**Product**
A retort stand set for teaching laboratories: one upright stand with support rings and adjustable clamps.

**Who needs it and why**
Students and technicians filter, heat and titrate with glassware held at chosen heights, often several pieces one above another.

**What it must hold, all at once**
- Three round flasks of 64, 85 and 105 mm diameter, or funnels, resting in rings; 1 kg each. Ring centres within 5 mm of one vertical line, above the foot.
- Two tubes or flask necks of 10 to 50 mm; 0.5 kg each.
- One burette, condenser or probe of 5 to 50 mm; 0.5 kg. Changing its size must not shift its centre line by more than 2 mm.
- Gripped glass touches soft faces only.

**Use**
- Height, reach and angle are set by hand, without tools.
- A hand-tight fitting holds 100 N pushed along the upright.
- Rings and clamps must also fit the 12 and 12.7 mm rods that laboratories already own.
- With its fittings on but empty, the stand stays up on a 10 degree slope.

**Size and mass**
- Foot within 240 x 150 mm.
- Total height at most 700 mm; a clamp must be usable 500 mm above the bench.
- Whole set at most 2.1 kg, carried in one hand.

**Environment**
- Indoor benches, splashes, wiping with detergent and 70% ethanol.
- Held ware up to 80 °C. No autoclaving.

**Supply**
- 30,000 sets a year.
- A cheap product: schools buy on price.
- Ships knocked down; the customer puts up the stand with one spanner.
- We are a laboratory metalware firm with general machining, sheet, bar, welding and painting. Suppliers offer castings of all kinds, forgings, extrusions, plastic and rubber mouldings, springs, plating and standard fasteners.

The designer's answer:

**Keeping the load over the foot**

The rings set the layout. A 105 mm flask needs finger room between itself and whatever grips the upright, so I put all three ring centres 107.5 mm from the rod. With the rod in the middle of the largest foot allowed, 240 mm long, the loads would stand only 12.5 mm inside the edge. I move the rod toward one short edge instead. On a 239 x 149 mm base, which leaves 1 mm each way for the press and the paint, and with the rod 48 mm off centre, the ring centres fall 60 mm inside the far edge.

A 211 x 135 mm base would do while the rings face forward. Swung aside, they would hang 40 mm outside it, and three full flasks would upset the stand on the level: 3 x 40 = 120 kg mm against 1.81 x 62 = 112. They hang 33 mm outside the larger base: 99 kg mm against 1.96 x 70 = 137, less 15 for the rings' own weight. Behind the rod it is 3 x 36 = 108 against 1.96 x 107 = 210, less 30. Shorter stems would help further, but the burette clamp's glass comes no nearer the rod than about 112 mm, and they would draw the flasks out from under it.

With everything loaded, the rings pull the rod over with 3 x 10 N x 0.1075 m = 3.2 N m. The two neck clamps add 2 x 5 x 0.09 = 0.9, the third clamp 5 x 0.146 = 0.7, and the fittings' own weight about 0.4. The foot joint must carry some 5.2 N m.

The clamp shafts are 80 mm long. Drawn out until their ends are flush with the boss, they hold necks 118 mm and the burette 172 mm from the rod, and the foot joint then carries 3.2 + 1.2 + 0.9 + 0.4 = 5.7 N m. Shafts of 130 and 153 mm would make that about 7, and three loaded clamps drawn out to one side would upset the stand: 180 kg mm against 2.02 x 70 = 141. With the short ones it is 0.5 x (44 + 44 + 98) = 93 against 137, less 23 for the clamps' own weight.

A sand-cast iron base is the obvious choice. At 5 mm, as thin as I would ask of a casting this size, it weighs 239 x 149 x 5 mm x 7.2 g/cm³ = 1.28 kg and takes the set to about 2.5 kg. A drawn pan in 2.66 mm DC01 steel weighs about 0.76 kg, and 30,000 a year pays for the press tools. Its 13 mm height hides the rod's nut, and the rim is relieved between the corners so that it stands on four feet.

**A rod that stays square on thin sheet**

Tapping the sheet for the rod would give 2.66 / 1.25 = two threads of M8. So the rod gets a turned M8 stud, with a washer and nut beneath, and its shoulder bears on a patch of the base masked from the powder coat. At 5 N m the nut pulls with about 5000 / (0.2 x 8) = 3100 N. The shoulder starts to open when the bending moment reaches that force times the ring face's modulus over its area: 3100 N x 2.1 mm = 6.5 N m. That clears 5.2, and the 5.7 with the clamps drawn out, though not by much. A flat on the stud sits in a D hole, so one spanner is enough.

The rod is 11.1 mm stainless 304 bar, polished, because screws will be dragged along it for years and would scrape off a coating. It tops out 600 mm above the bench. A 12 mm bar would do as well, for 75 g more.

**One hook for every rod**

The fittings must grip 11.1, 12 and 12.7 mm rods. A round bore that passes 12.7 leaves an 11.1 mm rod at least 1.6 mm loose, touching one line and the screw. I use an open hook with a 90 degree V: any of these rods bears on two lines and the screw's tip. The 16.7 mm mouth also lets a fitting come off sideways without stripping those above it.

Each ring has its own hook. Hanging the rings on the clamps' boss heads would cost another hook and screw each, and one more joint to droop. The boss head is two hooks back to back, a quarter turn apart. The rear one opens upward, so a loosened clamp stays in it.

Both bodies are die-cast in A380 aluminium, with the Vs broached and the screw holes tapped. Zinc would weigh over twice as much and creep under a screw left tight. The boss screws are M6 with 29 mm wing knobs: 1 N m gives 1000 / (0.2 x 6) = 830 N. The ring screws are M5 with 22.5 mm round knobs: 0.6 N m gives 600 N. In a 90 degree V the normal forces add up to 2.4 times the screw force, so at a friction of 0.15 a ring holds about 215 N and a boss 300 N.

Screws are cold-headed C10C, and the ABS knobs are moulded over their knurled heads. The rings are 5.5 mm wire with bores of 47, 67 and 83 mm. Their flasks touch the wire 49 to 53 degrees up from the bottom, deep enough to sit steadily and still lift out. Each ring is welded to a 6.35 mm stem pressed into its body. At the socket's mouth the stem sees 10 N x 83.5 mm / 25 mm³ = 33 MPa.

**Two kinds of grip**

For necks I want the cheapest clamp that works: two jaws pressed from 1.52 mm S355 sheet, riveted at the tail and closed by a wing nut on an M4 bolt. 0.2 N m gives 250 N at the bolt, 25 mm from the pivot, and so about 100 N at the pads, 60.5 mm out. The jaws open to 53 degrees, which would bend a bolt held square to either of them. The bolt's ball head therefore swivels in a notch of one jaw, and a small zinc rocker under the wing nut swivels in the other. A spring on the bolt opens the jaws; fully open it is still over 11 mm short of its free length and presses with about 2 N. The glued NBR liners have a shallow rear flank and a steep front one, which reaches round the glass.

A third clamp of this kind would fail the burette. Shut, its liners leave almost 9 mm, so a 5 mm probe falls through. And only one jaw moves, so going from 5 to 50 mm shifts the centre by more than 20 mm. The third clamp therefore has two moving jaws on one spindle, threaded left-hand and right-hand, in swivelling brass barrel nuts. The head's fork, 5 mm wide, sits in a 5.2 mm groove at the spindle's middle. That play of 0.1 mm either way grows to about 0.3 mm sideways at the glass. One finger passes between the other two, so the clamp closes to nothing. The head and jaws are zinc die castings, whose curved fingers and cored lugs would be slow to machine. Silicone sleeves cover the fingers.

**Putting it together**

Rings are welded to stems, coated and pressed into their bodies in a levelling jig. Knobs are moulded on their screws, which then run into bodies and bosses. Each neck clamp's shaft is welded to its fixed jaw and plated; then come bolt, liners, spring, moving jaw, rivet, rocker and wing nut. In the three-prong clamp the spindle joins the jaws first, then its knob is pressed on and the jaws are pinned in the head. The customer bolts rod to base and adds rings, bosses and clamps. Hexagon and wing nuts, washers, rivets and pins are bought.

**Against the brief**

- Foot: met, 239 x 149 mm within 240 x 150. Height: met, 600 mm of the 700 allowed. Highest clamp: met, 588 mm with the whole V on the rod, where 500 is asked.
- Mass: 1.96 kg by estimate; to be weighed, as that leaves only 0.14 kg. One hand: met, 19 N on some 140 mm of bare rod above the top boss.
- Flasks of 64, 85 and 105 mm: each sits in its ring. All three at once need the rings set further apart than a flask's height, with the clamps above them; that room is to be tested. Ring centres share one nominal line; the 5 mm is to be tested on welded and pressed rings.
- Necks of 10 to 50 mm: met. Shut, the liners leave almost 9 mm, and 50 mm takes about 40 of the 53 degrees. Even at a friction of 0.1 the pads hold 2 x 70 x 0.1 = 14 N against 5. At 60 mm the liners barely cage the glass.
- Thin ware of 5 to 50 mm: met, with each jaw swung about 16 of its 22.7 degrees for the widest and 2 x 66 x 0.1 = 13 N of grip against 5, though at 50 mm the finger ends stand almost parallel and the sleeves' friction does the holding. Centre shift: missed. Sideways the guide allows 0.3 mm, with thread and pivot play to be tested; but as the fingers swing, 50 mm glass seats about 3 mm further from the rod than a 5 mm probe, and the reach must be reset. The fingers' knees must bend more sharply, so that a thin probe seats as far out as wide glass; the radius has to be worked out.
- Soft faces (liners and sleeves), hand setting, 12 and 12.7 mm rods (through the 16.7 mm mouth), one spanner (a socket or cranked one, as the nut lies inside the pan), knocked-down shipping: met.
- 100 N along the upright: calculated at 215 N or more with the screws at their full 0.6 and 1 N m; to be tested.
- All loads at once: 5.2 against 6.5 N m at the foot, and 5.7 with all three clamps drawn fully out; to be tested, as it relies on the customer's 5 N m.
- 10 degree slope: with the fittings spread along the rod and over the foot, I put the centre of mass about 195 mm up and 70 mm inside the long edge, which gives nearly 20 degrees; to be tested, as fittings raised or swung aside leave less. With all of them at the top, aside and drawn out, 137 - 15 - 23 = 99 kg mm over 1.96 kg is 51 mm, some 280 mm up: barely 10 degrees, which a wider foot would mend.
- Wiping and 80 °C: to be tested, ABS and glue first.
- Cost: not costed; suppliers' prices must be gathered before release, as schools buy on price.

The weak spots come from my own trade-offs and stay open. A ring swung to the side carries its load 33 mm outside the foot, and 1 kg there leaves only 9 to 10 degrees of slope. Three full flasks there leave little more than 1 degree: 137 - 15 - 99 = 23 kg mm over 4.96 kg is 4.6 mm, with the centre of mass some 210 mm up. Three loaded clamps drawn out sideways, with the rings empty, leave as little: 137 - 23 - 93 = 21 kg mm over 3.46 kg is 6 mm, some 280 mm up. All six pieces of ware turned to one side still upset the stand on the level, even with the clamps drawn in: 99 + 23 = 122 kg mm against 137, less 22 for the fittings' own weight. The 0.14 kg left would add 0.14 x 75 = 10, which only just balances that and leaves nothing for a slope, so the foot must grow wider than 150 mm, and the buyer has yet to be asked for that. A leaflet in the box, still to be written, must also tell users to keep the rings over the foot, and drawn-out clamps facing the same way. The short clamp shafts cost reach: a neck can be held no more than 118 mm from the rod. The boss's V root is estimated at 144 MPa under 1000 N, against a yield of 160; a tightening test must show whether its 2 mm radius has to grow. The prong fingers run near yield if the knob is forced to 0.3 N m, so they must be redrawn thicker than 5.8 mm. Thumbscrews and wing nuts are not captive; their thread ends need staking.

The model that follows doesn't have the sharper knees yet. Both steps hold up its release:

1. Ask the buyer for the wider foot, redraw the base, then try the loaded stand with rings swung aside and behind the rod, and with clamps drawn out.
2. Redraw the fingers and measure the centre shift from 5 to 50 mm.

design.py (build123d, millimetres) builds the pieces and their assembly, and ends with product, the parts list, where each made piece names the folder of its shop programs. Its other words: bodies: what moves as one, the first standing still; joins: how the copies of a body hold; joints: a tree, each at 0 in the pose drawn; stops: copies that meet at the end of a range; loops: pins that close a linkage; couples: gears, screws, belts and cables; springs: their two ends; order: each copy with the way it comes from, and how far; show: about six seconds of the product at work; carries: the load of its use; yearly: how many are made in a year; spec: the ratings, loads, sizes and flows of such a product. Part 1 of 2:

FILE: design.py
"""Retort stand set: base, rod, three rings, three boss heads, two flask clamps and a three-prong clamp."""
from math import cos, hypot, radians, sin, sqrt, tan

from build123d import *


PITCH = {4: 0.7, 5: 0.8, 6: 1, 8: 1.25}  # ISO metric coarse
DRAFT, CHAMFER = 1.5, 0.5
UP = (Align.CENTER, Align.CENTER, Align.MIN)

# Base and rod
BASE_L, BASE_W, BASE_H, BASE_T, BASE_R, SKIRT = 239, 149, 13, 2.66, 5.5, 31
FOOT, RELIEF, RAMP = 25, 3.5, 5
HEIGHT, ROD_X, ROD_D, ROD_CHAMFER = 600, -48, 11.112, 1.5
STUD_D, STUD_L, STUD_PILOT, STUD_NECK, STUD_NECK_L = 8, 12.5, 2.5, 6.4, 2  # the thread's relief lies in the washer
STUD_FLAT, STUD_PLAY = 3, 0.1  # a flat keys the rod in the base's D hole
WASHER_D, WASHER_HOLE, WASHER_T = 24, 8.4, 2  # ISO 7093

# Hooks: a 90 degree V that also takes the usual laboratory rod of 12 to 12.7, and opens to 16
APEX, VEE_ROOT, VEE_BACK = ROD_D / sqrt(2), 2, 8.1
WALL, LIP, LIP_X, HOOK_DEPTH, GUSSET_T, STOCK = 4.8, 9, 1.5, 8.4, 3.8, 0.6
BARREL_D, BARREL_IN, BARREL_OUT, BARREL_THROUGH, NOSE_D, NOSE_L = 13, 15, 25, 11.5, 10.5, 1.5
SCREW_Y = -1  # the screw stands toward the hook's back, so that its flat tip gets behind a thin shaft lying there
BOSS_HOOK = dict(low=17, high=20, rib_at=(-4.5, 1.5), rib_r=20, rib_t=7)  # a stouter wall and rib, to bear 1 N m on the screw
RING_HOOK = dict(low=13.5, high=21, rib_at=(-3.5, -1), rib_r=19.5, rib_t=4.2)
BOSS_MID = APEX + 2.5
BOSS_Z, RING_Z = (447.5, 389.5, 335), (257, 192, 122)
SOCKET_END, SOCKET_DEPTH = 24, 12

# Rings
RING_BORES, RING_WIRE, RING_REACH, SEAM = (47, 67, 83), 5.5, 107.5, 0.4  # the seam in degrees
STEM_D = 6.35
STEM_HOLE, NOTCH_D, NOTCH = 6.3, 6.35, 1.2
STEM_X = SOCKET_END - SOCKET_DEPTH  # pressed home on the socket's floor

# Thumbscrews: thread, length under the head, head diameter, head length
BOSS_SCREW, RING_SCREW = (6, 40.5, 7, 7), (5, 31.5, 7, 6.5)
POINT = 0.65  # the tip's chamfer, in pitches
LOCK_D, LOCK_Z, LOCK_L = 6, 34.5, 1.5  # a groove in the ring screw's head keeps the knob on
WING_L, WING_W, WING_TIP, WING_H, WING_Z = 29, 11.5, 5, 11, 38.5
WHEEL_D, WHEEL_T, HUB_D, HUB_L, FLUTES, WHEEL_Z = 22.5, 6, 13, 4, 30, 33
WING_TURNS = ((-40, 15), (-14, -5), (-5, 75))

# Flask clamp: x runs from the jaws' rear end, y from the plane where they meet
FLASK_X, SHAFT_L, SHAFT_LAP = 21.5, 80, 20
SHAFT_D = 6.35  # stock bar
JAW_T, ARM_W, ARM_R, WEB, RIM = 1.52, 9.6, 2.8, 9.5, 0.5
TAIL_W, TAIL_L, FLARE_L = 13.2, 14.5, 8  # the moving jaw's tail straddles the fixed jaw
THROAT_X, THROAT_L, THROAT_H, THROAT_SLOPE = 46, 22, 4.3, 18  # the flanges fall away to clear a wide neck
JAW_OPEN = 53.4  # where the moving jaw's tail meets the shaft
PAD_X, PAD_H, PAD_DEPTH, PAD_SLOPE, PAD_R, PAD_LIP, PAD_HEEL = 68.5, 24.5, 13, 40, 4.3, 15, 8.6
BEAD_Z, BEAD_X, BEAD_R, BEAD_H = 8.3, 6, 2.4, 0.6
PIVOT_X, RIVET_D, RIVET_HOLE, EAR_R, EAR_SLOPE = 8, 3, 3.1, 4.8, 70
BOLT_X, BOLT_D, BOLT_HEAD, BOLT_DOME = 33, 4, 8.5, 1.3
CRADLE_R, CRADLE_DEPTH, CRADLE_PLAY = 5, 0.9, 0.1  # a notch across each jaw's back, in which bolt head and rocker swivel
SWIVEL = WEB + CRADLE_R - CRADLE_DEPTH
SQUARE_D, SQUARE_END, BOLT_PLAIN, BOLT_L = 5, 14, 19, 53  # from the centre of the head's ball
ROCKER_L, ROCKER_T, ROCKER_HOLE = 8.5, 3, 4.3
SLOT_X, SLOT_L, SLOT_W, SLOT_R = BOLT_X - 1, 9, 4.2, 0.8
LINER_BACK, LINER_NOSE, LINER_END, LINER_DEPTH, LINER_SLOPES = -7, 11.2, 12.2, 4.5, (5, 32)
SPRING_D, SPRING_WIRE, SPRING_COILS, SPRING_FREE, SPRING_L = 6.2, 0.5, 17, 47, 2 * (WEB - JAW_T)

# Three-prong clamp: x runs from the pivots
PRONG_X, PRONG_SHAFT_L = 63.5, 80
PRONG_SHAFT_D = 7.938  # stock bar
SPIGOT_D, SPIGOT_L, SPIGOT_HOLE = 5.55, 10, 5.5
HEAD_W, HEAD_H, HEAD_CROWN, HEAD_BACK, HEAD_NOSE, HEAD_SLOT, SLOT_BACK = 13, 11.5, 2.2, 20, 8, 5, 6.5
GUIDE_W, GUIDE_ROOT, GUIDE_END = 5, 14, 32
PIN_Y, PIN_D, PIN_L, PIN_HOLE, EYE_HOLE = 3.3, 3, 10, 2.98, 3.07  # a pin for each jaw, in holes reamed before plating
EYE_D, EYE_T = 6.4, 4.85
NUT_X, NUT_Y, NUT_D, NUT_HOLE, LUG_D, LUG_H = 28, 9.5, 7.938, 8.1, 12, 18.5
WINDOW_L, WINDOW_H = 18, 9
ARM = [(0, -PIN_Y, 6, 4.7), (14, -7, 6.6, 4.7), (24, -NUT_Y, 10.5, 16.5), (32, -NUT_Y, 11, 16.5), (38, -8, 8, 14.5)]  # x, y, thickness, height
EJECTOR_MARKS = ((17.5, 10.8), (48, 8.7))  # x and floor
FINGER_AT = Location((55.5, -4.5, 0), -5)
FINGER_D, KNEE, KNEE_TURN, KNEE_R, TIP, FORK_R = 5.8, 27, 30, 20, 19, 12.5  # the bow is as thick as the fingers
SLEEVE_D, SLEEVE_BORE, SLEEVE_FROM = 7.8, 5.4, 4
SPINDLE_D, SPINDLE_HALF, COLLAR_D, COLLAR_END, GROOVE_W, GROOVE_D = 5, 22, 7.938, 4, GUIDE_W + 0.2, 4.6
NECK_D, NECK_L, SPINDLE_END, TANG = 3.7, 1.5, 33.5, 2.6  # two flats drive the knob; the left nut passes over the raised knurl
THREAD_UNDER = 0.12  # the spindle's threads leave room for the nickel on them and in the nuts
SPINDLE_POINT = (SPINDLE_D - NECK_D) / 2
KEY_Y, KEY_L, KEY_W, KEY_H, KEY_HUB, KEY_GRIP = 26.5, 28, 6.5, 8, 9, 0.05


def pan(inset):
    """All that lies under the base's outer face (inset 0) or inner face."""
    with BuildPart() as form:
        with BuildSketch():
            Rectangle(BASE_L - 2 * inset / cos(radians(SKIRT)), BASE_W - 2 * inset / cos(radians(SKIRT)))
        extrude(amount=BASE_H - inset, taper=SKIRT)
        fillet(form.edges().filter_by_position(Axis.Z, 1, BASE_H + 1), BASE_R - inset)
    return form.part


def stud_section(play):
    with BuildSketch() as section:
        Circle(STUD_D / 2 + play)
        split(bisect_by=Plane.YZ.offset(STUD_FLAT + play), keep=Keep.BOTTOM)
    return section.sketch


def make_base():
    with BuildPart() as base:
        add(pan(0))
        add(pan(BASE_T), mode=Mode.SUBTRACT)
        for plane, side in ((Plane.XZ, BASE_L), (Plane.YZ, BASE_W)):  # reliefs between the feet
            end = side / 2 - FOOT
            with BuildSketch(plane):
                Polygon((-end, 0), (end, 0), (end - RAMP, RELIEF), (RAMP - end, RELIEF), align=None)
            extrude(amount=BASE_L, both=True, mode=Mode.SUBTRACT)
        extrude(Pos(ROD_X, 0) * stud_section(STUD_PLAY), BASE_H, mode=Mode.SUBTRACT)
    return base.part


def make_rod():
    with BuildPart() as rod:
        with Locations((0, 0, -STUD_L)):
            Cylinder(STUD_NECK / 2, STUD_L, align=UP)
            Cylinder(STUD_D / 2, STUD_L - STUD_PILOT - STUD_NECK_L, align=UP)
        chamfer(rod.edges().sort_by(Axis.Z)[0], 1.5 * CHAMFER)
        with Locations((0, 0, -STUD_PILOT)):
            Cylinder(STUD_D / 2, STUD_PILOT, align=UP)
        split(bisect_by=Plane.YZ.offset(STUD_FLAT), keep=Keep.BOTTOM)
        Cylinder(ROD_D / 2, HEIGHT - BASE_H, align=UP)
        chamfer(rod.edges().sort_by(Axis.Z)[-1], ROD_CHAMFER)
    return rod.part


def seat(grow):
    """The room in a hook as cast, grown all round: the V lies at +x and the round back at -y."""
    apex, left = APEX + (grow - STOCK) * sqrt(2), -BARREL_IN - 0.5 - grow
    with BuildSketch() as room:
        Polygon((apex, 0), (apex - LIP, LIP), (left, LIP), (left, left - apex), align=None)
        fillet(room.vertices().sort_by(Axis.Y)[0], (apex - left - HOOK_DEPTH - grow) / sqrt(2))
    return room.sketch


def vee():
    """The V as broached, so that a rod bears on two full lines; its lower flank runs round a rod of 16."""
    with BuildSketch() as cut:
        Polygon((APEX, 0), (APEX - 10, 10), (APEX - 12, -VEE_BACK), (APEX - VEE_BACK, -VEE_BACK), align=None)
        fillet(cut.vertices().sort_by(Axis.X)[-2], VEE_BACK)
        fillet(cut.vertices().sort_by(Axis.X)[-1], VEE_ROOT)
    return cut.sketch


def barrel(start, end):
    """A round boss along x, with drafted ends and a stepped nose."""
    step = end - NOSE_L
    with BuildPart() as boss:
        with BuildSketch() as profile:
            Polygon((start, 0), (end, 0), (end, 3.5), (end - 0.1, NOSE_D / 2), (step, NOSE_D / 2), (step - 0.1, BARREL_D / 2), (start + 0.2, BARREL_D / 2), (start, 3.5), align=None)
            fillet(profile.vertices().filter_by_position(Axis.Y, 4, BARREL_D), 0.6)
        revolve(axis=Axis.X)
    return boss.part


def hook(low, high, rib_at, rib_r, rib_t):
    """An open seat round the z axis: a wall that rises toward the V, a rib behind it and the screw's barrel."""
    with BuildPart() as part:
        with BuildSketch() as plan:
            add(seat(WALL))
            add(seat(0), mode=Mode.SUBTRACT)
            with Locations((LIP_X, SCREW_Y)):
                Rectangle(BARREL_OUT, 2 * LIP, align=(Align.MAX, Align.MIN), mode=Mode.SUBTRACT)
            fillet(plan.vertices().sort_by_distance((APEX, 0, 0))[0], VEE_ROOT)
        extrude(amount=high / 2 + 2)
        draft(part.faces().filter_by(Axis.Z, reverse=True), Plane.XY, DRAFT)
        split(bisect_by=Plane((APEX, 0, high / 2), z_dir=((low - high) / 2, 0, APEX + BARREL_IN)), keep=Keep.BOTTOM)
        fillet(part.faces().sort_by(Axis.Z)[-1].edges(), 0.6)
        mirror(about=Plane.XY)
        with BuildPart() as rib:
            with Locations(rib_at):
                Cylinder(rib_r, rib_t)
            fillet(rib.edges().filter_by(GeomType.CIRCLE), 2)
            split(bisect_by=Plane.XZ.offset(1 - SCREW_Y))
            extrude(seat(1), rib_t, both=True, mode=Mode.SUBTRACT)
        fillet(part.edges(Select.NEW).filter_by(Plane.XY), 0.8)
        with Locations(Location((0, SCREW_Y, 0), 180)):
            add(barrel(BARREL_IN, BARREL_OUT))
    return part.part


def screw_hole(d):
    return Pos(0, SCREW_Y) * Rot(0, -90, 0) * Solid.make_cylinder(d / 2, BARREL_OUT)


# The two hooks of a boss head: one round the rod, one open upward for the clamp's shaft
HOOKS = [Plane((0, 0, 0), (0, 1, 0), (0, 0, -1)).location, Plane((0, 2 * BOSS_MID, 0), (0, -1, 0), (-1, 0, 0)).location]


def boss_half(drilled):
    with BuildPart() as half:
        add(hook(**BOSS_HOOK))
        with BuildPart():  # gusset from the lip to the other hook
            with BuildSketch(Plane.YZ.offset(2)):
                SlotOverall(2 * LIP - 0.5, GUSSET_T)
            extrude(amount=BOSS_MID)
            extrude(seat(1), GUSSET_T, both=True, mode=Mode.SUBTRACT)
        split(bisect_by=Plane.YZ.offset(BOSS_MID), keep=Keep.BOTTOM)
        if drilled:
            add(screw_hole(BOSS_SCREW[0]), mode=Mode.SUBTRACT)
            extrude(vee(), BOSS_HOOK["high"], both=True, mode=Mode.SUBTRACT)
    return half.part


def make_boss_head(drilled=True):
    with BuildPart() as boss:
        for place in HOOKS:
            add(place * boss_half(drilled))
    return boss.part


def make_ring_body(drilled=True):
    with BuildPart() as body:
        add(hook(**RING_HOOK))
        with BuildPart():
            add(barrel(3, SOCKET_END))
            extrude(seat(1), BARREL_D, both=True, mode=Mode.SUBTRACT)
        if drilled:
            add(screw_hole(RING_SCREW[0]), mode=Mode.SUBTRACT)
            with BuildSketch(Plane.YZ.offset(SOCKET_END)):
                Circle(STEM_HOLE / 2)
            extrude(amount=-SOCKET_DEPTH, mode=Mode.SUBTRACT)
            extrude(vee(), RING_HOOK["high"], both=True, mode=Mode.SUBTRACT)
    return body.part


def make_ring(bore):
    with BuildPart() as ring:  # the ends meet at the stem, where one weld closes them
        with BuildSketch(Plane.XZ.rotated((0, 0, 180 + SEAM / 2))):
            with Locations(((bore + RING_WIRE) / 2, 0)):
                Circle(RING_WIRE / 2)
        revolve(revolution_arc=360 - SEAM)
    return ring.part


def bar(d, length):
    with BuildPart() as part:
        Cylinder(d / 2, length, align=UP)
        chamfer(part.edges().filter_by(GeomType.CIRCLE), CHAMFER)
    return part.part


def make_stem(bore):
    to_ring = RING_REACH - bore / 2 - RING_WIRE - STEM_X
    with BuildPart() as stem:
        add(bar(STEM_D, to_ring + NOTCH))
        with Locations(Plane.XZ * Pos(0, to_ring + NOTCH_D / 2)):
            Hole(NOTCH_D / 2)
    return stem.part


def thumbscrew(d, length, head_d, head_l):
    """The tip lies at z = 0; the head is knurled for the knob."""
    with BuildPart() as screw:
        Cylinder(d / 2, length, align=UP)
        chamfer(screw.edges().sort_by(Axis.Z)[0], POINT * PITCH[d])
        with Locations((0, 0, length)):
            add(bar(head_d, head_l))
    return screw.part


def make_boss_screw():
    return thumbscrew(*BOSS_SCREW)


def make_ring_screw():
    with BuildPart() as screw:
        add(thumbscrew(*RING_SCREW))
        with Locations((0, 0, LOCK_Z)):
            add(tube(HUB_D, LOCK_D, LOCK_L), mode=Mode.SUBTRACT)
    return screw.part


def lens(length, width, tip):
    with BuildSketch() as outline:
        with BuildLine():
            ThreePointArc((-length / 2, tip / 2), (0, width / 2), (length / 2, tip / 2))
            ThreePointArc((-length / 2, -tip / 2), (0, -width / 2), (length / 2, -tip / 2))
            for x in (-length / 2, length / 2):
                Line((x, tip / 2), (x, -tip / 2))
        make_face()
    return outline.sketch


def make_wing_knob():
    with BuildPart() as knob:
        loft([lens(WING_L, WING_W, WING_TIP), Pos(0, 0, WING_H + 1) * lens(WING_L - 2, WING_W - 2.5, WING_TIP - 2)])
        with Locations((0, 0, WING_H - 60)):  # arched crown
            Cylinder(60, 2 * WING_W, rotation=(90, 0, 0), mode=Mode.INTERSECT)
        fillet(knob.edges().filter_by_position(Axis.Z, 1, WING_H + 1), 0.8)
        with BuildPart(mode=Mode.SUBTRACT) as cores:
            for z, inset in ((0, 0), (WING_H - 3, 0.6)):
                with BuildSketch(Plane.XY.offset(z)) as pocket:
                    root, tip = 5.1 + inset / 2, WING_L / 2 - 1.8 - inset
                    Polygon((root, inset - 3.7), (tip, inset - 1.5), (tip, 1.5 - inset), (root, 3.7 - inset), align=None)
                    fillet(pocket.vertices(), 0.8)
            loft()
            fillet(cores.edges().group_by(Axis.Z)[-1], 0.5)
            mirror(about=Plane.YZ)
        with Locations((0, 0, -WING_Z)):
            add(make_boss_screw(), mode=Mode.SUBTRACT)
        Cone(0.9, 1.2, WING_H, align=UP, mode=Mode.SUBTRACT)  # left by the pin that holds the screw down
    return knob.part


def make_round_knob():
    top, rim = HUB_L + WHEEL_T, WHEEL_D / 2
    with BuildPart() as knob:
        with BuildSketch(Plane.XZ) as profile:
            Polygon((0, 0), (HUB_D / 2 - 0.3, 0), (HUB_D / 2, HUB_L), (rim, HUB_L), (rim - 0.2, top), (3.3, top), (3, top - 2.5), (0, top - 2.5), align=None)
            Polygon((5.7, HUB_L + 2.5), (rim - 3, HUB_L + 2.5), (rim - 2.7, top), (5.4, top), align=None, mode=Mode.SUBTRACT)  # cored back
            fillet(profile.vertices().filter_by(lambda v: 0 < v.X < rim), 0.7)
        revolve()
        with Locations((0, 0, HUB_L)), PolarLocations(rim + 0.1, FLUTES, 180 / FLUTES):
            Cone(0.7, 0.95, WHEEL_T, align=UP, mode=Mode.SUBTRACT)
        with Locations((0, 0, -WHEEL_Z)):
            add(make_ring_screw(), mode=Mode.SUBTRACT)
    return knob.part


def pad_point(x, under):
    """A place on the pad's V, x from its crease and so far under its outer face."""
    return PAD_X + x, abs(x) * tan(radians(PAD_SLOPE)) + under / cos(radians(PAD_SLOPE)) - PAD_DEPTH


def channel(tail_w, inset):
    """A flask jaw's arm, which may widen toward its tail."""
    arm, tail = ARM_W / 2 - inset, tail_w / 2 - inset
    flare = [(TAIL_L + FLARE_L, arm), (TAIL_L, tail)] if tail > arm else []
    with BuildPart() as part:
        with BuildSketch(Plane.XZ.offset(WEB - inset)) as plan:
            Polygon((-5, 0), (PAD_X, 0), (PAD_X, arm), *flare, (-5, tail), align=None)
            if flare:
                fillet(plan.vertices().filter_by_position(Axis.X, 0, BOLT_X), FLARE_L)
            mirror(about=Plane.XZ)
        extrude(amount=-2 * WEB)
        fillet(part.edges().group_by(Axis.Y)[0].filter_by(Axis.Z, reverse=True), ARM_R - inset)
    return part.part


def jaw_form(tail_w, inset):
    """All that lies inside a flask jaw's outer face (inset 0) or inner face: a channel that runs into a beaded V."""
    lip = inset - RIM - JAW_T
    foot = (lip - pad_point(0, inset)[1]) / tan(radians(PAD_SLOPE))
    with BuildPart() as form:
        with BuildSketch() as pad:
            start = pad_point(-30, inset)
            Polygon(start, pad_point(0, inset), (PAD_X + foot, lip), (PAD_X + 25, lip), (PAD_X + 25, start[1]), align=None)
            fillet(pad.vertices().sort_by(Axis.X)[2], 1.5 + inset)
            fillet(pad.vertices().sort_by(Axis.Y)[0], PAD_R - inset)
        extrude(amount=PAD_H, both=True)
        add(channel(tail_w, inset))
        fillet(form.edges(Select.NEW).filter_by_position(Axis.Y, -WEB - 1, 5), 1.2 + inset)
        with BuildLine() as path:
            FilletPolyline(*[pad_point(x, BEAD_R - BEAD_H) for x in (-BEAD_X, 0, BEAD_X)], radius=PAD_R - 1.5)
        bead = round_ended(path.wire(), 2 * (BEAD_R - inset), (0, 1))
        with Locations((0, 0, -BEAD_Z), (0, 0, BEAD_Z)):
            add(bead)
    return form.part


def round_ended(path, d, ends=(1,)):
    """A round bar along a path, domed at the given ends."""
    with BuildPart() as part:
        with BuildSketch(Plane(path @ 0, (0, 0, 1), path % 0)):
            Circle(d / 2)
        sweep(path=path)
        for end in ends:
            with Locations(Plane(path @ end, (0, 0, 1), (path % end) * (2 * end - 1))):
                Sphere(d / 2, arc_size1=0, align=UP)
    return part.part


def flask_jaw(tail_w):
    with BuildPart() as jaw:
        add(jaw_form(tail_w, 0))
        add(jaw_form(tail_w, JAW_T), mode=Mode.SUBTRACT)
        with BuildSketch():  # rim, throat and ears
            with Locations((0, -RIM)):
                Rectangle(2 * PAD_X, 2 * PAD_DEPTH, align=(Align.MIN, Align.MAX))
            with Locations((THROAT_X, -RIM)):
                Polygon((0, 0), (THROAT_H / tan(radians(THROAT_SLOPE)), -THROAT_H), (THROAT_L, -THROAT_H), (THROAT_L, 0), align=None, mode=Mode.SUBTRACT)
            with Locations((PIVOT_X, 0)):
                Circle(EAR_R)
            with Locations((PIVOT_X, EAR_R * cos(radians(EAR_SLOPE)))):
                Trapezoid(2 * (EAR_R * sin(radians(EAR_SLOPE)) + EAR_R / tan(radians(EAR_SLOPE))), EAR_R, EAR_SLOPE, align=(Align.CENTER, Align.MAX))
        extrude(amount=PAD_H, both=True, mode=Mode.INTERSECT)
        with BuildSketch(Plane.XZ) as outline:
            Polygon((0, 0), (PAD_X + PAD_LIP, 0), (PAD_X + PAD_LIP, PAD_H / 2), (PAD_X - PAD_HEEL, PAD_H / 2), (PAD_X - PAD_HEEL, TAIL_W / 2 + 1), (0, TAIL_W / 2 + 1), align=None)
            fillet(outline.vertices().group_by(Axis.Y)[-1], 1.5)
            mirror(about=Plane.XZ)
            with Locations((SLOT_X, 0)):
                RectangleRounded(SLOT_L, SLOT_W, SLOT_R, mode=Mode.SUBTRACT)
        extrude(amount=PAD_H, both=True, mode=Mode.INTERSECT)
        with Locations((PIVOT_X, 0)):
            Hole(RIVET_HOLE / 2)
        with Locations((BOLT_X, -SWIVEL)):
            Hole(CRADLE_R)
    return jaw.part


def make_fixed_jaw():
    return flask_jaw(ARM_W)


def make_moving_jaw():
    return flask_jaw(TAIL_W)


def make_liner():
    """Fills the pad, and has a shallow V of its own, whose steep front flank reaches round a wide neck."""
    rear, front = (tan(radians(slope)) for slope in LINER_SLOPES)
    crease = LINER_NOSE - LINER_DEPTH / front
    face = [(LINER_END, 0), (LINER_NOSE, 0), (crease, -LINER_DEPTH), (LINER_BACK, (crease - LINER_BACK) * rear - LINER_DEPTH)]
    with BuildPart() as liner:
        with BuildSketch() as profile:
            Polygon(*[pad_point(x, JAW_T) for x in (LINER_BACK, 0, LINER_END)], *[(PAD_X + x, y) for x, y in face], align=None)
            fillet(profile.vertices().filter_by_position(Axis.X, PAD_X, PAD_X + crease + 1), PAD_R - JAW_T)
        extrude(amount=PAD_H / 2 - 0.25, both=True)
    return liner.part


def make_flask_shaft():
    return bar(SHAFT_D, SHAFT_L)


def bolt_head():
    """Half the head's section: a dome outside, and underneath a ball about the origin that lies on the cradle's edges."""
    ball = hypot(CRADLE_R - CRADLE_PLAY, SLOT_W / 2)
    rim = sqrt(ball ** 2 - BOLT_HEAD ** 2 / 4)
    top = (0, rim - CHAMFER - BOLT_DOME)
    with BuildSketch() as half:
        with BuildLine():
            TangentArc(top, (BOLT_HEAD / 2, rim - CHAMFER), tangent=(1, 0))
            Line((BOLT_HEAD / 2, rim - CHAMFER), (BOLT_HEAD / 2, rim))
            TangentArc((0, ball), (BOLT_HEAD / 2, rim), tangent=(1, 0))
            Line((0, ball), top)
        make_face()
    return half.sketch


def make_jaw_bolt():
    """Swivels in the fixed jaw's cradle; the long square neck keeps it from turning and guides the spring."""
    with BuildPart() as bolt:
        with Locations((0, 0, BOLT_PLAIN)):
            Cylinder(BOLT_D / 2, BOLT_L - BOLT_PLAIN, align=UP)
        chamfer(bolt.edges().sort_by(Axis.Z)[-1], CHAMFER)
        with Locations((0, 0, SQUARE_END)):
            Cylinder((BOLT_D - 0.65 * PITCH[BOLT_D]) / 2, BOLT_PLAIN - SQUARE_END, align=UP)
        with BuildSketch(Plane.XY.offset(SQUARE_END)):
            Circle(SQUARE_D / 2)
            Rectangle(BOLT_D, BOLT_D, mode=Mode.INTERSECT)
        extrude(amount=SWIVEL - WEB - SQUARE_END)
        revolve(Plane.XZ * bolt_head())
    return bolt.part


def make_rocker():
    """Its round side, about the y axis, lies in the moving jaw's cradle; its flat side stays square under the wing nut."""
    with BuildPart() as rocker:
        with BuildSketch(Plane.XY.offset(ROCKER_T - CRADLE_R)):
            RectangleRounded(ROCKER_L, ARM_W, 1)
        extrude(amount=-CRADLE_R, taper=DRAFT)
        Cylinder(CRADLE_R - CRADLE_PLAY, 2 * ARM_W, rotation=(90, 0, 0), mode=Mode.INTERSECT)
        with BuildSketch(Plane.XY.offset(ROCKER_T - CRADLE_R)):
            Circle(ROCKER_HOLE / 2)
        extrude(amount=-CRADLE_R, taper=-2 * DRAFT, mode=Mode.SUBTRACT)
    return rocker.part


def tube(outer, bore, length):
    with BuildPart() as part:
        Cylinder(outer / 2, length, align=UP)
        Hole(bore / 2)
    return part.part


def make_jaw_spring():
    return tube(SPRING_D, SPRING_D - 2 * SPRING_WIRE, SPRING_L)


def make_prong_shaft():
    with BuildPart() as shaft:
        with Locations((0, 0, -PRONG_SHAFT_L)):
            add(bar(PRONG_SHAFT_D, PRONG_SHAFT_L))
        Cylinder(SPIGOT_D / 2, SPIGOT_L, align=UP)  # knurled
        chamfer(shaft.edges().sort_by(Axis.Z)[-1], CHAMFER)
    return shaft.part


def crowned(width, height, crown=0.5):
    """A cast section whose upper and lower edges fall away from the parting line."""
    return lens(width, height, height - 2 * crown)


def make_prong_head(drilled=True):
    with BuildPart() as head:
        with BuildSketch(Plane.YZ.offset(-HEAD_BACK)):
            add(crowned(HEAD_W + 1, HEAD_H, HEAD_CROWN))
        extrude(amount=HEAD_BACK + GUIDE_END)
        with BuildSketch() as plan:  # the cheeks run on as the fork that centres the spindle
            Polygon((-HEAD_BACK, 0), (GUIDE_END, 0), (GUIDE_END - 0.1, GUIDE_W / 2), (GUIDE_ROOT, GUIDE_W / 2), (HEAD_NOSE, HEAD_W / 2), (-HEAD_BACK, HEAD_W / 2), align=None)
            fillet(plan.vertices().filter_by_position(Axis.X, 0, GUIDE_ROOT), GUIDE_W)
            fillet(plan.vertices().group_by(Axis.Y)[-1].sort_by(Axis.X)[0], 1)
            mirror(about=Plane.XZ)
        extrude(amount=HEAD_H, both=True, mode=Mode.INTERSECT)
        with BuildSketch(Plane.YZ.offset(-SLOT_BACK)):
            mouth = HEAD_SLOT / 2 + HEAD_W * tan(radians(DRAFT))
            Polygon((0, -HEAD_SLOT / 2), (HEAD_W, -mouth), (HEAD_W, mouth), (0, HEAD_SLOT / 2), align=None)
            mirror(about=Plane.YZ)
        extrude(amount=SLOT_BACK + GUIDE_END, mode=Mode.SUBTRACT)
        if drilled:
            with Locations((0, -PIN_Y), (0, PIN_Y)):
                Hole(PIN_HOLE / 2)
            with BuildSketch(Plane.YZ.offset(-HEAD_BACK)):
                Circle(SPIGOT_HOLE / 2)
            extrude(amount=SPIGOT_L + 0.5, mode=Mode.SUBTRACT)
    return head.part


def finger_path(start):
    with BuildLine() as path:
        FilletPolyline((start, 0), (KNEE, 0), (KNEE + TIP * cos(radians(KNEE_TURN)), TIP * sin(radians(KNEE_TURN))), radius=KNEE_R)
    return path.wire()


def finger(d, start):
    return round_ended(finger_path(start), d)


SINGLE_ARM = [*ARM, (FINGER_AT.position.X, FINGER_AT.position.Y, 6, 6.2)]
FORK_ARM = [*ARM, (*tuple((FINGER_AT * Pos(-FORK_R, 0)).position)[:2], 5.4, 10.5)]


def window():
    with BuildPart() as core:
        with BuildSketch(Plane.XZ.offset(NUT_Y + LUG_D / 2 + 1)):
            with Locations((NUT_X + 1, 0)):
                SlotOverall(WINDOW_L, WINDOW_H)
        extrude(amount=-LUG_D - 2, taper=DRAFT)
    return core.part


def prong_arm(rows, drilled):
    """An eye that fills the head's slot, and a plate that swells into two lugs for the barrel nut."""
    with BuildPart() as arm:
        for x, y, thick, high in rows:
            with BuildSketch(Plane.YZ.offset(x)):
                with Locations((y, 0)):
                    add(crowned(thick, high))
        loft(ruled=True)
        with Locations((0, -PIN_Y)):
            Cylinder(EYE_D / 2, EYE_T)
        with BuildPart(Plane.XY.shift_origin((NUT_X, -NUT_Y, 0))) as lugs:
            Cylinder(LUG_D / 2, LUG_H)
            fillet(lugs.edges().filter_by(GeomType.CIRCLE), 0.8)
        add(window(), mode=Mode.SUBTRACT)
        if drilled:
            with Locations((0, -PIN_Y)):
                Hole(EYE_HOLE / 2)
            with Locations((NUT_X, -NUT_Y)):
                Hole(NUT_HOLE / 2)
    return arm.part


def make_single_jaw(drilled=True):
    with BuildPart() as jaw:
        add(prong_arm(SINGLE_ARM, drilled))
        with Locations(FINGER_AT):
            add(finger(FINGER_D, -0.5))
        with Locations([Plane.XZ.offset(floor) * Pos(x, 0) for x, floor in EJECTOR_MARKS]):
            Cone(1.1, 1.3, 3, align=UP, mode=Mode.SUBTRACT)
    return jaw.part


def make_forked_jaw(drilled=True):
    with BuildPart() as fork:
        with BuildSketch(Plane.YZ):
            with Locations((0, FORK_R)):
                Circle(FINGER_D / 2)
        revolve(axis=-Axis.Y, revolution_arc=180)
        with Locations((0, 0, FORK_R), (0, 0, -FORK_R)):
            add(finger(FINGER_D, 0))
    with BuildPart() as jaw:
        add(prong_arm(FORK_ARM, drilled))
        with Locations(FINGER_AT):
            add(fork.part)
    return jaw.part


def make_sleeve():
    with BuildPart() as sleeve:
        add(finger(SLEEVE_D, SLEEVE_FROM))
        add(finger(SLEEVE_BORE, 0), mode=Mode.SUBTRACT)
        fillet(sleeve.faces().sort_by(Axis.X)[0].outer_wire().edges(), 0.6)
    return sleeve.part


def make_barrel_nut():
    with BuildPart() as nut:
        with Locations((0, 0, -LUG_H / 2)):
            add(bar(NUT_D, LUG_H))
        with Locations(Plane.XZ):
            Hole(SPINDLE_D / 2)
    return nut.part


def make_spindle():
    """A left-hand thread toward the knob at +z and a right-hand one at -z, so that clockwise closes; a grooved collar between them."""
    with BuildPart() as spindle:
        with Locations((0, 0, COLLAR_END + NECK_L)):
            Cylinder(SPINDLE_D / 2, SPINDLE_HALF - COLLAR_END - NECK_L, align=UP)
        chamfer(spindle.edges().sort_by(Axis.Z)[-1], SPINDLE_POINT)
        Cylinder(NECK_D / 2, SPINDLE_HALF, align=UP)
        Cylinder(GROOVE_D / 2, COLLAR_END, align=UP)
        with Locations((0, 0, GROOVE_W / 2)):
            Cylinder(COLLAR_D / 2, COLLAR_END - GROOVE_W / 2, align=UP)
        mirror(about=Plane.XY)
        Cylinder(NECK_D / 2, SPINDLE_END, align=UP)  # knurled
        chamfer(spindle.edges().sort_by(Axis.Z)[-1], CHAMFER)
        with Locations((0, 0, KEY_Y)), GridLocations(0, TANG + NECK_D, 1, 2):
            Box(2 * NECK_D, NECK_D, KEY_H, align=UP, mode=Mode.SUBTRACT)
    return spindle.part


def make_prong_knob():
    with BuildPart() as knob:
        with BuildSketch():
            SlotOverall(KEY_L, KEY_W)
        extrude(amount=KEY_H, taper=DRAFT)
        fillet(knob.edges().group_by(Axis.Z)[-1], 1.5)
        with BuildPart() as hub:
            Cone(KEY_HUB / 2, KEY_HUB / 2 - 0.3, KEY_H + 1, align=UP)
            fillet(hub.edges().sort_by(Axis.Z)[-1], 0.8)
        with BuildSketch():
            with PolarLocations((KEY_L - KEY_W) / 2, 2):
                Circle(1.7)
            with PolarLocations(6, 2):
                Circle(1.7)
        extrude(amount=KEY_H - 2, taper=DRAFT, mode=Mode.SUBTRACT)
        fillet(knob.edges(Select.LAST).group_by(Axis.Z)[-1], 0.6)
        with BuildSketch():
            Circle((NECK_D - KEY_GRIP) / 2)
            Rectangle(NECK_D, TANG - KEY_GRIP, mode=Mode.INTERSECT)
        extrude(amount=SPINDLE_END - KEY_Y + 0.3, mode=Mode.SUBTRACT)
    return knob.part


def make_washer():
    return tube(WASHER_D, WASHER_HOLE, WASHER_T)


def make_nut():
    with BuildPart() as nut:
        with BuildSketch():
            RegularPolygon(6.5, 6, major_radius=False)
        extrude(amount=6.8)
        Hole(STUD_D / 2)
    return nut.part


def make_wing_nut():
    with BuildPart() as nut:
        with BuildSketch(Plane.XZ) as wing:
            Polygon((2.5, 0.8), (10.8, 7.4), (8, 11.2), (2.5, 5), align=None)
            fillet(wing.vertices().sort_by(Axis.X)[-2:], 2)
            mirror(about=Plane.YZ)
        extrude(amount=0.8, both=True)
        Cone(4, 3.2, 5.2, align=UP)
        Hole(BOLT_D / 2)
    return nut.part


def make_rivet():
    """Semi-tubular, as set: the hollow tip is rolled over, which leaves the joint free."""
    head, high, bore, roll = 2.75, 0.9, 1.05, 2.25
    tip = -TAIL_W - RIVET_D / 2 + bore
    with BuildPart() as rivet:
        with BuildSketch(Plane.XZ) as profile:
            with BuildLine():
                Polyline((0, high), (0, tip + bore), (bore, -TAIL_W), (bore, tip), (roll, tip), (roll, -TAIL_W), (RIVET_D / 2, -TAIL_W), (RIVET_D / 2, 0), (head, 0))
                TangentArc((0, high), (head, 0), tangent=(1, 0))
            make_face()
            fillet(profile.vertices().group_by(Axis.Y)[0], 0.4)
        revolve()
    return rivet.part


def make_pivot_pin():
    with BuildPart() as pin:
        Cylinder(PIN_D / 2, PIN_L, align=UP)
        chamfer(pin.edges().filter_by(GeomType.CIRCLE), 0.1 * PIN_D)
    return pin.part


# Where the fittings stand
FLIP, TO_X, TO_Y = Rot(180, 0, 0), Rot(0, 90, 0), Rot(-90, 0, 0)
RINGS = [Pos(ROD_X, 0, z) for z in RING_Z]
BOSSES = [Pos(ROD_X, 0, z) for z in BOSS_Z]
SHAFTS_D = (SHAFT_D, SHAFT_D, PRONG_SHAFT_D)
SHAFTS = [boss * Pos(0, 2 * BOSS_MID - APEX + d / sqrt(2)) for boss, d in zip(BOSSES, SHAFTS_D)]
FLASKS = [shaft * Pos(FLASK_X, WEB - JAW_T - SHAFT_D / 2) for shaft in SHAFTS[:2]]
WING_NUTS = [flask * Pos(BOLT_X, WEB - CRADLE_DEPTH + ROCKER_T) * TO_Y for flask in FLASKS]
PRONG = SHAFTS[2] * Pos(PRONG_X, 0)
SPINDLE = PRONG * Pos(NUT_X, 0) * TO_Y * Rot(0, 0, 90)
RING_SCREWS = [ring * Pos(-ROD_D / 2, SCREW_Y) * TO_X * FLIP for ring in RINGS]
BOSS_SCREWS = [boss * Pos(SCREW_Y, -ROD_D / 2) * TO_Y * Rot(0, 0, 90 + turn[0]) * FLIP for boss, turn in zip(BOSSES, WING_TURNS)]
BOSS_SCREWS += [shaft * Pos(0, d / 2, SCREW_Y) * TO_Y * Rot(0, 0, 90 + turn[1]) for shaft, d, turn in zip(SHAFTS, SHAFTS_D, WING_TURNS)]
FINGERS = [PRONG * FINGER_AT] + [PRONG * FLIP * FINGER_AT * Pos(0, 0, z) for z in (-FORK_R, FORK_R)]

if __name__ == "__main__":
    def copies(piece, places, at=Pos()):
        return [place * at * piece for place in places]

    assembly = Compound(children=[
        Pos() * make_base(),  # Base-1
        Pos(ROD_X, 0, BASE_H) * make_rod(),  # Rod-1
        Pos(ROD_X, 0, BASE_H - BASE_T) * FLIP * make_washer(),  # Washer-1
        Pos(ROD_X, 0, BASE_H - BASE_T - WASHER_T) * FLIP * make_nut(),  # Nut-1
        *copies(make_ring_body(), RINGS),  # Ring body
        RINGS[0] * Pos(STEM_X, 0) * TO_X * make_stem(RING_BORES[0]),  # Long stem-1
        RINGS[1] * Pos(STEM_X, 0) * TO_X * make_stem(RING_BORES[1]),  # Middle stem-1
        RINGS[2] * Pos(STEM_X, 0) * TO_X * make_stem(RING_BORES[2]),  # Short stem-1
        RINGS[0] * Pos(RING_REACH, 0) * make_ring(RING_BORES[0]),  # Small ring-1
        RINGS[1] * Pos(RING_REACH, 0) * make_ring(RING_BORES[1]),  # Middle ring-1
        RINGS[2] * Pos(RING_REACH, 0) * make_ring(RING_BORES[2]),  # Large ring-1
        *copies(make_ring_screw(), RING_SCREWS),  # Ring screw
        *copies(make_round_knob(), RING_SCREWS, Pos(0, 0, WHEEL_Z)),  # Round knob
        *copies(make_boss_head(), BOSSES),  # Boss head
        *copies(make_boss_screw(), BOSS_SCREWS),  # Boss screw
        *copies(make_wing_knob(), BOSS_SCREWS, Pos(0, 0, WING_Z)),  # Wing knob
        *copies(make_flask_shaft(), SHAFTS[:2], Pos(FLASK_X + SHAFT_LAP - SHAFT_L, 0) * TO_X),  # Flask shaft
        *copies(make_fixed_jaw(), FLASKS),  # Fixed jaw
        *copies(make_moving_jaw(), FLASKS, FLIP),  # Moving jaw
        *copies(make_liner(), FLASKS + [flask * FLIP for flask in FLASKS]),  # Liner
        *copies(make_rivet(), FLASKS, Pos(PIVOT_X, 0, TAIL_W / 2)),  # Rivet
        *copies(make_jaw_bolt(), FLASKS, Pos(BOLT_X, -SWIVEL) * TO_Y),  # Jaw bolt
        *copies(make_jaw_spring(), FLASKS, Pos(BOLT_X, JAW_T - WEB) * TO_Y),  # Jaw spring
        *copies(make_rocker(), FLASKS, Pos(BOLT_X, SWIVEL) * TO_Y),  # Rocker
        *copies(make_wing_nut(), WING_NUTS, Rot(0, 0, 60)),  # Wing nut
        PRONG * Pos(-HEAD_BACK, 0) * TO_X * make_prong_shaft(),  # Prong shaft-1
        PRONG * make_prong_head(),  # Prong head-1
        *[PRONG * Pos(0, y, -PIN_L / 2) * make_pivot_pin() for y in (-PIN_Y, PIN_Y)],  # Pivot pin
        PRONG * make_single_jaw(),  # Single jaw-1
        PRONG * FLIP * make_forked_jaw(),  # Forked jaw-1
        *copies(make_sleeve(), FINGERS),  # Sleeve
        PRONG * Pos(NUT_X, -NUT_Y) * make_barrel_nut(),  # Right barrel nut-1
        PRONG * Pos(NUT_X, NUT_Y) * make_barrel_nut(),  # Left barrel nut-1
        SPINDLE * make_spindle(),  # Spindle-1
        SPINDLE * Pos(0, 0, KEY_Y) * make_prong_knob(),  # Prong knob-1
    ])


def at(place, *point):
    return list((place * Pos(*point)).position)


def thread(male, d, start, end, **more):
    return {"male": male, "d": d, "pitch": PITCH[d], "from": start, "to": end, **more}


def made(material, finish, *names):
    return {name: {"folder": name.lower().replace(" ", "_"), "material": material, "finish": finish} for name in names}


def joint(name, kind, on, place, axis, **more):
    return {"name": name, "type": kind, "on": on, "moves": name, "at": at(place), "axis": axis, **more}


def put(copy, way, travel, **more):
    return {"put": [copy], "from": way, "travel": travel, **more}


PX, NX, PY, NY, PZ, NZ = [1, 0, 0], [-1, 0, 0], [0, 1, 0], [0, -1, 0], [0, 0, 1], [0, 0, -1]
pieces = {
    **made("steel DC01", "black paint", "Base"),
    **made("stainless steel 304", "chrome", "Rod"),
    **made("aluminium A380", "black paint", "Ring body", "Boss head"),
    **made("mild steel S235", "black paint", "Small ring", "Middle ring", "Large ring", "Long stem", "Middle stem", "Short stem"),
    **made("cold-heading steel C10C", "nickel", "Ring screw", "Boss screw"),
    **made("cold-heading steel C10C", "chrome", "Jaw bolt"),
    **made("ABS", "#2fa6dc plastic", "Round knob", "Prong knob"),
    **made("ABS", "#2f55bd plastic", "Wing knob"),
    **made("mild steel S235", "chrome", "Flask shaft", "Prong shaft"),
    **made("structural steel S355", "chrome", "Fixed jaw", "Moving jaw"),
    **made("rubber NBR", "#7d4034 plastic", "Liner"),
    **made("stainless spring steel 301", "stainless steel", "Jaw spring"),
    **made("zinc", "chrome", "Prong head", "Single jaw", "Forked jaw", "Rocker"),
    **made("silicone", "#b82330 plastic", "Sleeve"),
    **made("brass C360", "nickel", "Left barrel nut", "Right barrel nut"),
    **made("free-cutting steel 11SMnPb30", "nickel", "Spindle"),
    "Washer": {"bought": "large or penny washer ISO7093 M8, 24 x 2, zinc steel", "material": "mild steel", "finish": "zinc steel", "grams": 6.2},
    "Nut": {"bought": "ISO4032 M8"},
    "Wing nut": {"bought": "DIN315 M4"},
    "Rivet": {"bought": "semi-tubular rivet 3 x 15, oval head, steel, grips 13.2", "material": "zinc steel", "finish": "zinc steel", "grams": 0.9, "set": True},
    "Pivot pin": {"bought": f"ISO2338 {PIN_D}x{PIN_L}", "finish": "stainless steel"},
}
pieces["Rod"]["threads"] = [thread(True, STUD_D, [0, 0, -STUD_L], [0, 0, -STUD_PILOT - STUD_NECK_L])]
pieces["Ring body"]["threads"] = [thread(False, RING_SCREW[0], [-BARREL_OUT, SCREW_Y, 0], [-BARREL_IN, SCREW_Y, 0])]
pieces["Boss head"]["threads"] = [thread(False, BOSS_SCREW[0], at(place, -BARREL_OUT, SCREW_Y), at(place, -BARREL_IN, SCREW_Y)) for place in HOOKS]
pieces["Ring screw"]["threads"] = [thread(True, RING_SCREW[0], [0, 0, 0], [0, 0, RING_SCREW[1] - 2])]
pieces["Boss screw"]["threads"] = [thread(True, BOSS_SCREW[0], [0, 0, 0], [0, 0, BOSS_SCREW[1] - 2])]
pieces["Jaw bolt"]["threads"] = [thread(True, BOLT_D, [0, 0, BOLT_PLAIN], [0, 0, BOLT_L])]
pieces["Spindle"]["threads"] = [thread(True, SPINDLE_D, [0, 0, way * (COLLAR_END + NECK_L)], [0, 0, way * SPINDLE_HALF], left=way > 0) for way in (1, -1)]
for hand in ("Left", "Right"):
    pieces[f"{hand} barrel nut"]["threads"] = [thread(False, SPINDLE_D, [0, -NUT_D / 2, 0], [0, NUT_D / 2, 0], left=hand == "Left")]

# Each fitting slides until it meets a neighbour and the top one slides off; all of them also unhook sideways
STACK = ["Base-1", "Ring body-3", "Ring body-2", "Ring body-1", "Boss head-3", "Boss head-2", "Boss head-1"]
LEVELS = [BASE_H, *RING_Z[::-1], *BOSS_Z[::-1], HEIGHT]
CLOSEST = (11.3, 22.55, 22.55, 20.35, 26.6, 29, -20)
ROOM = [high - low - least for low, high, least in zip(LEVELS, LEVELS[1:], CLOSEST)]
EASED = 90  # degrees that free a thumbscrew
NUT_OPEN, SPINDLE_OPEN = 20 * 360, 12 * 360  # turns of routine work
BOLT_LEAN = JAW_OPEN / 2
NUT_TRAVEL = 2 * ((BOLT_X - PIVOT_X) * sin(radians(BOLT_LEAN)) + SWIVEL * (cos(radians(BOLT_LEAN)) - 1))
PRONG_RANGE = [-2, 22.7]  # the lugs meet the fork, or the forked jaw meets the knob
SPINDLE_RANGE = [(NUT_X * sin(radians(a)) + (NUT_Y - PIN_Y) * (cos(radians(a)) - 1)) / PITCH[SPINDLE_D] * 360 for a in PRONG_RANGE]

bodies, joins, joints, loops, couples, stops, springs, order = {"stand": ["Base-1"]}, [], [], [], [], [], [], []


def group(name, first, *steps):
    order.append({"group": name, "steps": [{"put": [first]}, *steps]})


def set_screw(name, on, place, d, travel, screw, knob, work):
    """A thumbscrew with its knob moulded on, drawn tight on its work; gives the step that runs it in."""
    out = list(place.z_axis.direction)
    bodies[name] = [screw, knob]
    joins.append([knob, screw, "overmould"])
    joints.append(joint(name, "screw", on, place, out, pitch=PITCH[d], range=[0, travel / PITCH[d] * 360], comes_out=True))
    stops.append({"joint": name, "at": 0, "between": [screw, work]})
    group(name, screw, put(knob, out, 15))
    return put(f"@{name}", out, travel + 5)


def on_rod(name, place, members, lock, screw):
    k = STACK.index(members[0])
    bodies[name] = members
    joints.append(joint(name, "turn-slide", "stand", place, PZ, range={"slide": [-ROOM[k - 1], ROOM[k]], "turn": [-180, 180]}, after={lock: EASED},
                        holds_by=[screw, "Rod-1"], comes_out=members[0] == STACK[-1]))


for n, (stem, ring) in enumerate([("Long stem-1", "Small ring-1"), ("Middle stem-1", "Middle ring-1"), ("Short stem-1", "Large ring-1")], 1):
    name, body, screw = f"ring {n}", f"Ring body-{n}", f"Ring screw-{n}"
    on_rod(name, RINGS[n - 1], [body, stem, ring], f"ring screw {n}", screw)
    joins += [[ring, stem, "weld"], [stem, body, "press"]]  # TIG weld; the stem's end is knurled
    group(f"hoop {n}", ring, put(stem, NX, 10))
    group(name, body, put(f"@hoop {n}", PX, 20),
          set_screw(f"ring screw {n}", name, RING_SCREWS[n - 1], RING_SCREW[0], 21, screw, f"Round knob-{n}", "Rod-1"))

for n, (shaft, reach) in enumerate([("Flask shaft-1", [-11.45, 50]), ("Flask shaft-2", [-11.45, 50]), ("Prong shaft-1", [-33.5, 47])], 1):
    name, boss, front, rear = f"boss {n}", f"Boss head-{n}", f"Boss screw-{n}", f"Boss screw-{n + 3}"
    on_rod(name, BOSSES[n - 1], [boss], f"rod screw {n}", front)
    bodies[f"clamp {n}"] = [shaft]
    joints.append(joint(f"clamp {n}", "turn-slide", name, SHAFTS[n - 1], PX, range={"slide": reach, "turn": [-180, 180]}, after={f"shaft screw {n}": EASED}, holds_by=[rear, shaft], comes_out=True))
    group(name, boss,
          set_screw(f"rod screw {n}", name, BOSS_SCREWS[n - 1], BOSS_SCREW[0], 21, front, f"Wing knob-{n}", "Rod-1"),
          set_screw(f"shaft screw {n}", name, BOSS_SCREWS[n + 2], BOSS_SCREW[0], 26, rear, f"Wing knob-{n + 3}", shaft))

for n, place in enumerate(FLASKS, 1):
    clamp, jaw, liners = f"clamp {n}", f"jaw {n}", (f"Liner-{n}", f"Liner-{n + 2}")
    shaft, fixed, moving, bolt, rocker, nut, spring, rivet = (f"{name}-{n}" for name in ("Flask shaft", "Fixed jaw", "Moving jaw", "Jaw bolt", "Rocker", "Wing nut", "Jaw spring", "Rivet"))
    bodies[clamp] += [fixed, liners[0]]
    bodies |= {jaw: [moving, liners[1], rivet], f"bolt {n}": [bolt, spring], f"rocker {n}": [rocker], f"wing nut {n}": [nut]}
    joins += [[shaft, fixed, "weld"], [liners[0], fixed, "glue"], [liners[1], moving, "glue"]]  # the flanges centre the shaft; a TIG weld at each end of the lap
    joints += [joint(jaw, "hinge", clamp, place * Pos(PIVOT_X, 0), PZ, range=[0, JAW_OPEN]),
               joint(f"rocker {n}", "hinge", jaw, place * Pos(BOLT_X, SWIVEL), NZ, range=[0, BOLT_LEAN]),
               joint(f"bolt {n}", "slide", f"rocker {n}", WING_NUTS[n - 1], NY, range=[0, NUT_TRAVEL]),
               joint(f"wing nut {n}", "screw", f"bolt {n}", WING_NUTS[n - 1], PY, pitch=PITCH[BOLT_D], range=[0, NUT_TRAVEL / PITCH[BOLT_D] * 360])]  # further out it runs free
    loops.append({"between": [clamp, f"bolt {n}"], "at": at(place, BOLT_X, -SWIVEL), "axis": PZ})  # the spring keeps head and rocker in their cradles
    couples.append({"follows": f"bolt {n}", "drive": f"wing nut {n}", "ratio": PITCH[BOLT_D] / 360, "between": [bolt, nut]})
    stops += [{"joint": jaw, "at": 0, "between": liners}, {"joint": jaw, "at": JAW_OPEN, "between": [moving, shaft]}]
    springs.append({"copy": spring, "from": [clamp, at(place, BOLT_X, -SPRING_L / 2)], "to": [jaw, at(place, BOLT_X, SPRING_L / 2)]})
    group(jaw, moving, put(liners[1], NY, 20))
    group(clamp, fixed, put(shaft, PY, 20), put(bolt, NY, 60), put(liners[0], PY, 20), put(spring, PY, 60), put(f"@{jaw}", PY, 60),
          put(rivet, PZ, 18), put(rocker, PY, 45), put(nut, PY, 45))

bodies["clamp 3"] += ["Prong head-1", "Pivot pin-1", "Pivot pin-2"]
bodies |= {"single jaw": ["Single jaw-1", "Sleeve-1"], "forked jaw": ["Forked jaw-1", "Sleeve-2", "Sleeve-3"],
           "left nut": ["Left barrel nut-1"], "spindle": ["Spindle-1", "Prong knob-1"], "right nut": ["Right barrel nut-1"]}
joins += [["Prong shaft-1", "Prong head-1", "press"], ["Pivot pin-1", "Prong head-1", "press"], ["Pivot pin-2", "Prong head-1", "press"], ["Prong knob-1", "Spindle-1", "press"],
          ["Sleeve-1", "Single jaw-1", "press"], ["Sleeve-2", "Forked jaw-1", "press"], ["Sleeve-3", "Forked jaw-1", "press"]]  # the sleeves are stretched on
joints += [joint("single jaw", "hinge", "clamp 3", PRONG * Pos(0, -PIN_Y), NZ, range=PRONG_RANGE),
           joint("forked jaw", "hinge", "clamp 3", PRONG * Pos(0, PIN_Y), PZ, range=PRONG_RANGE),
           joint("left nut", "hinge", "forked jaw", PRONG * Pos(NUT_X, NUT_Y), NZ, range=PRONG_RANGE),
           joint("spindle", "screw", "left nut", SPINDLE, PY, pitch=-PITCH[SPINDLE_D], range=SPINDLE_RANGE),
           joint("right nut", "screw", "spindle", SPINDLE, NY, pitch=PITCH[SPINDLE_D], range=SPINDLE_RANGE)]
loops += [{"between": ["single jaw", "right nut"], "at": at(PRONG, NUT_X, -NUT_Y), "axis": PZ},
          {"between": ["clamp 3", "spindle"], "type": "slot", "at": at(SPINDLE), "axis": PY, "along": PX}]
couples.append({"follows": "right nut", "drive": "spindle", "ratio": 1, "between": ["Right barrel nut-1", "Spindle-1"]})
group("single jaw", "Single jaw-1", {"put": ["Sleeve-1"], "along": "Single jaw-1"}, put("Right barrel nut-1", PZ, 25))
group("forked jaw", "Forked jaw-1", {"put": ["Sleeve-2", "Sleeve-3"], "along": "Forked jaw-1"}, put("Left barrel nut-1", PZ, 25))
group("prongs", "Spindle-1", put("@single jaw", NY, 30), put("@forked jaw", PY, 40), put("Prong knob-1", PY, 10))  # the jaws are screwed on
group("clamp 3", "Prong head-1", put("Prong shaft-1", NX, 15), put("@prongs", PX, 45), put("Pivot pin-1", PZ, 15), put("Pivot pin-2", PZ, 15))

order += [{"put": ["Base-1"]}, put("Rod-1", PZ, 20), put("Washer-1", NZ, 20), put("Nut-1", NZ, 20)]
order += [put(f"@ring {n}", PZ, HEIGHT) for n in (3, 2, 1)]
for n in (3, 2, 1):
    order += [put(f"@boss {n}", PZ, HEIGHT / 2), put(f"@clamp {n}", PX, 130)]


def act(name, moves, grip, point, hold, by, *curve):
    return {"act": name, "joint": moves, "from": curve[0][0], "to": curve[-1][0], "grip": grip, "at": point, "hold": hold, "by": by, "curve": curve, "source": "worked"}


product = {
    "name": "Retort stand set, 600 mm",
    "yearly": 30000,
    "pieces": pieces, "bodies": bodies, "joins": joins, "joints": joints, "loops": loops, "couples": couples, "stops": stops, "springs": springs, "order": order,
    "show": [{"move": {"rod screw 1": EASED, "ring screw 3": EASED, "shaft screw 2": EASED}, "seconds": 0.5},
             {"move": {"boss 1.slide": 90, "ring 3.slide": -50, "clamp 2.slide": 25}, "seconds": 1.3},
             {"move": {"rod screw 1": 0, "ring screw 3": 0, "shaft screw 2": 0}, "seconds": 0.5},
             {"move": {"wing nut 1": NUT_OPEN, "wing nut 2": NUT_OPEN, "spindle": SPINDLE_OPEN}, "seconds": 2.2},
             {"move": {"wing nut 1": 3600, "wing nut 2": 1440, "spindle": 720}, "seconds": 1.7}],
    "carries": [{"on": ["Large ring-1"], "newtons": 10}, {"on": ["Fixed jaw-1"], "newtons": 5}],
    "spec": {
        "size": [None, None, HEIGHT], "grams": 1960,
        "mates": [],
        "wetted": [], "meets": ["water", "ethanol"], "range_c": [5, 80],
        "loads": [{"on": "Small ring-1", "newtons": 10, "way": NZ, "at": at(RINGS[0], RING_REACH)},
                  {"on": "Forked jaw-1", "newtons": 5, "way": NZ, "at": at(FINGERS[1], KNEE)},
                  *({"joint": name, "newton_metres": torque} for name, torque in (("rod screw 1", 1), ("ring screw 1", 0.6), ("wing nut 1", 0.3), ("spindle", 0.3)))],
        "work": [{"drive": "wing nut 1", "by": "finger", "out": "jaw 1", "travel": 53, "newtons": 5200},  # for tubes and necks of 9 to 60; 0.2 N m squeezes with 70 to 100 N
                 {"drive": "spindle", "by": "finger", "out": "single jaw", "travel": 25, "newtons": 5400}],  # 0.2 N m squeezes with 66 N
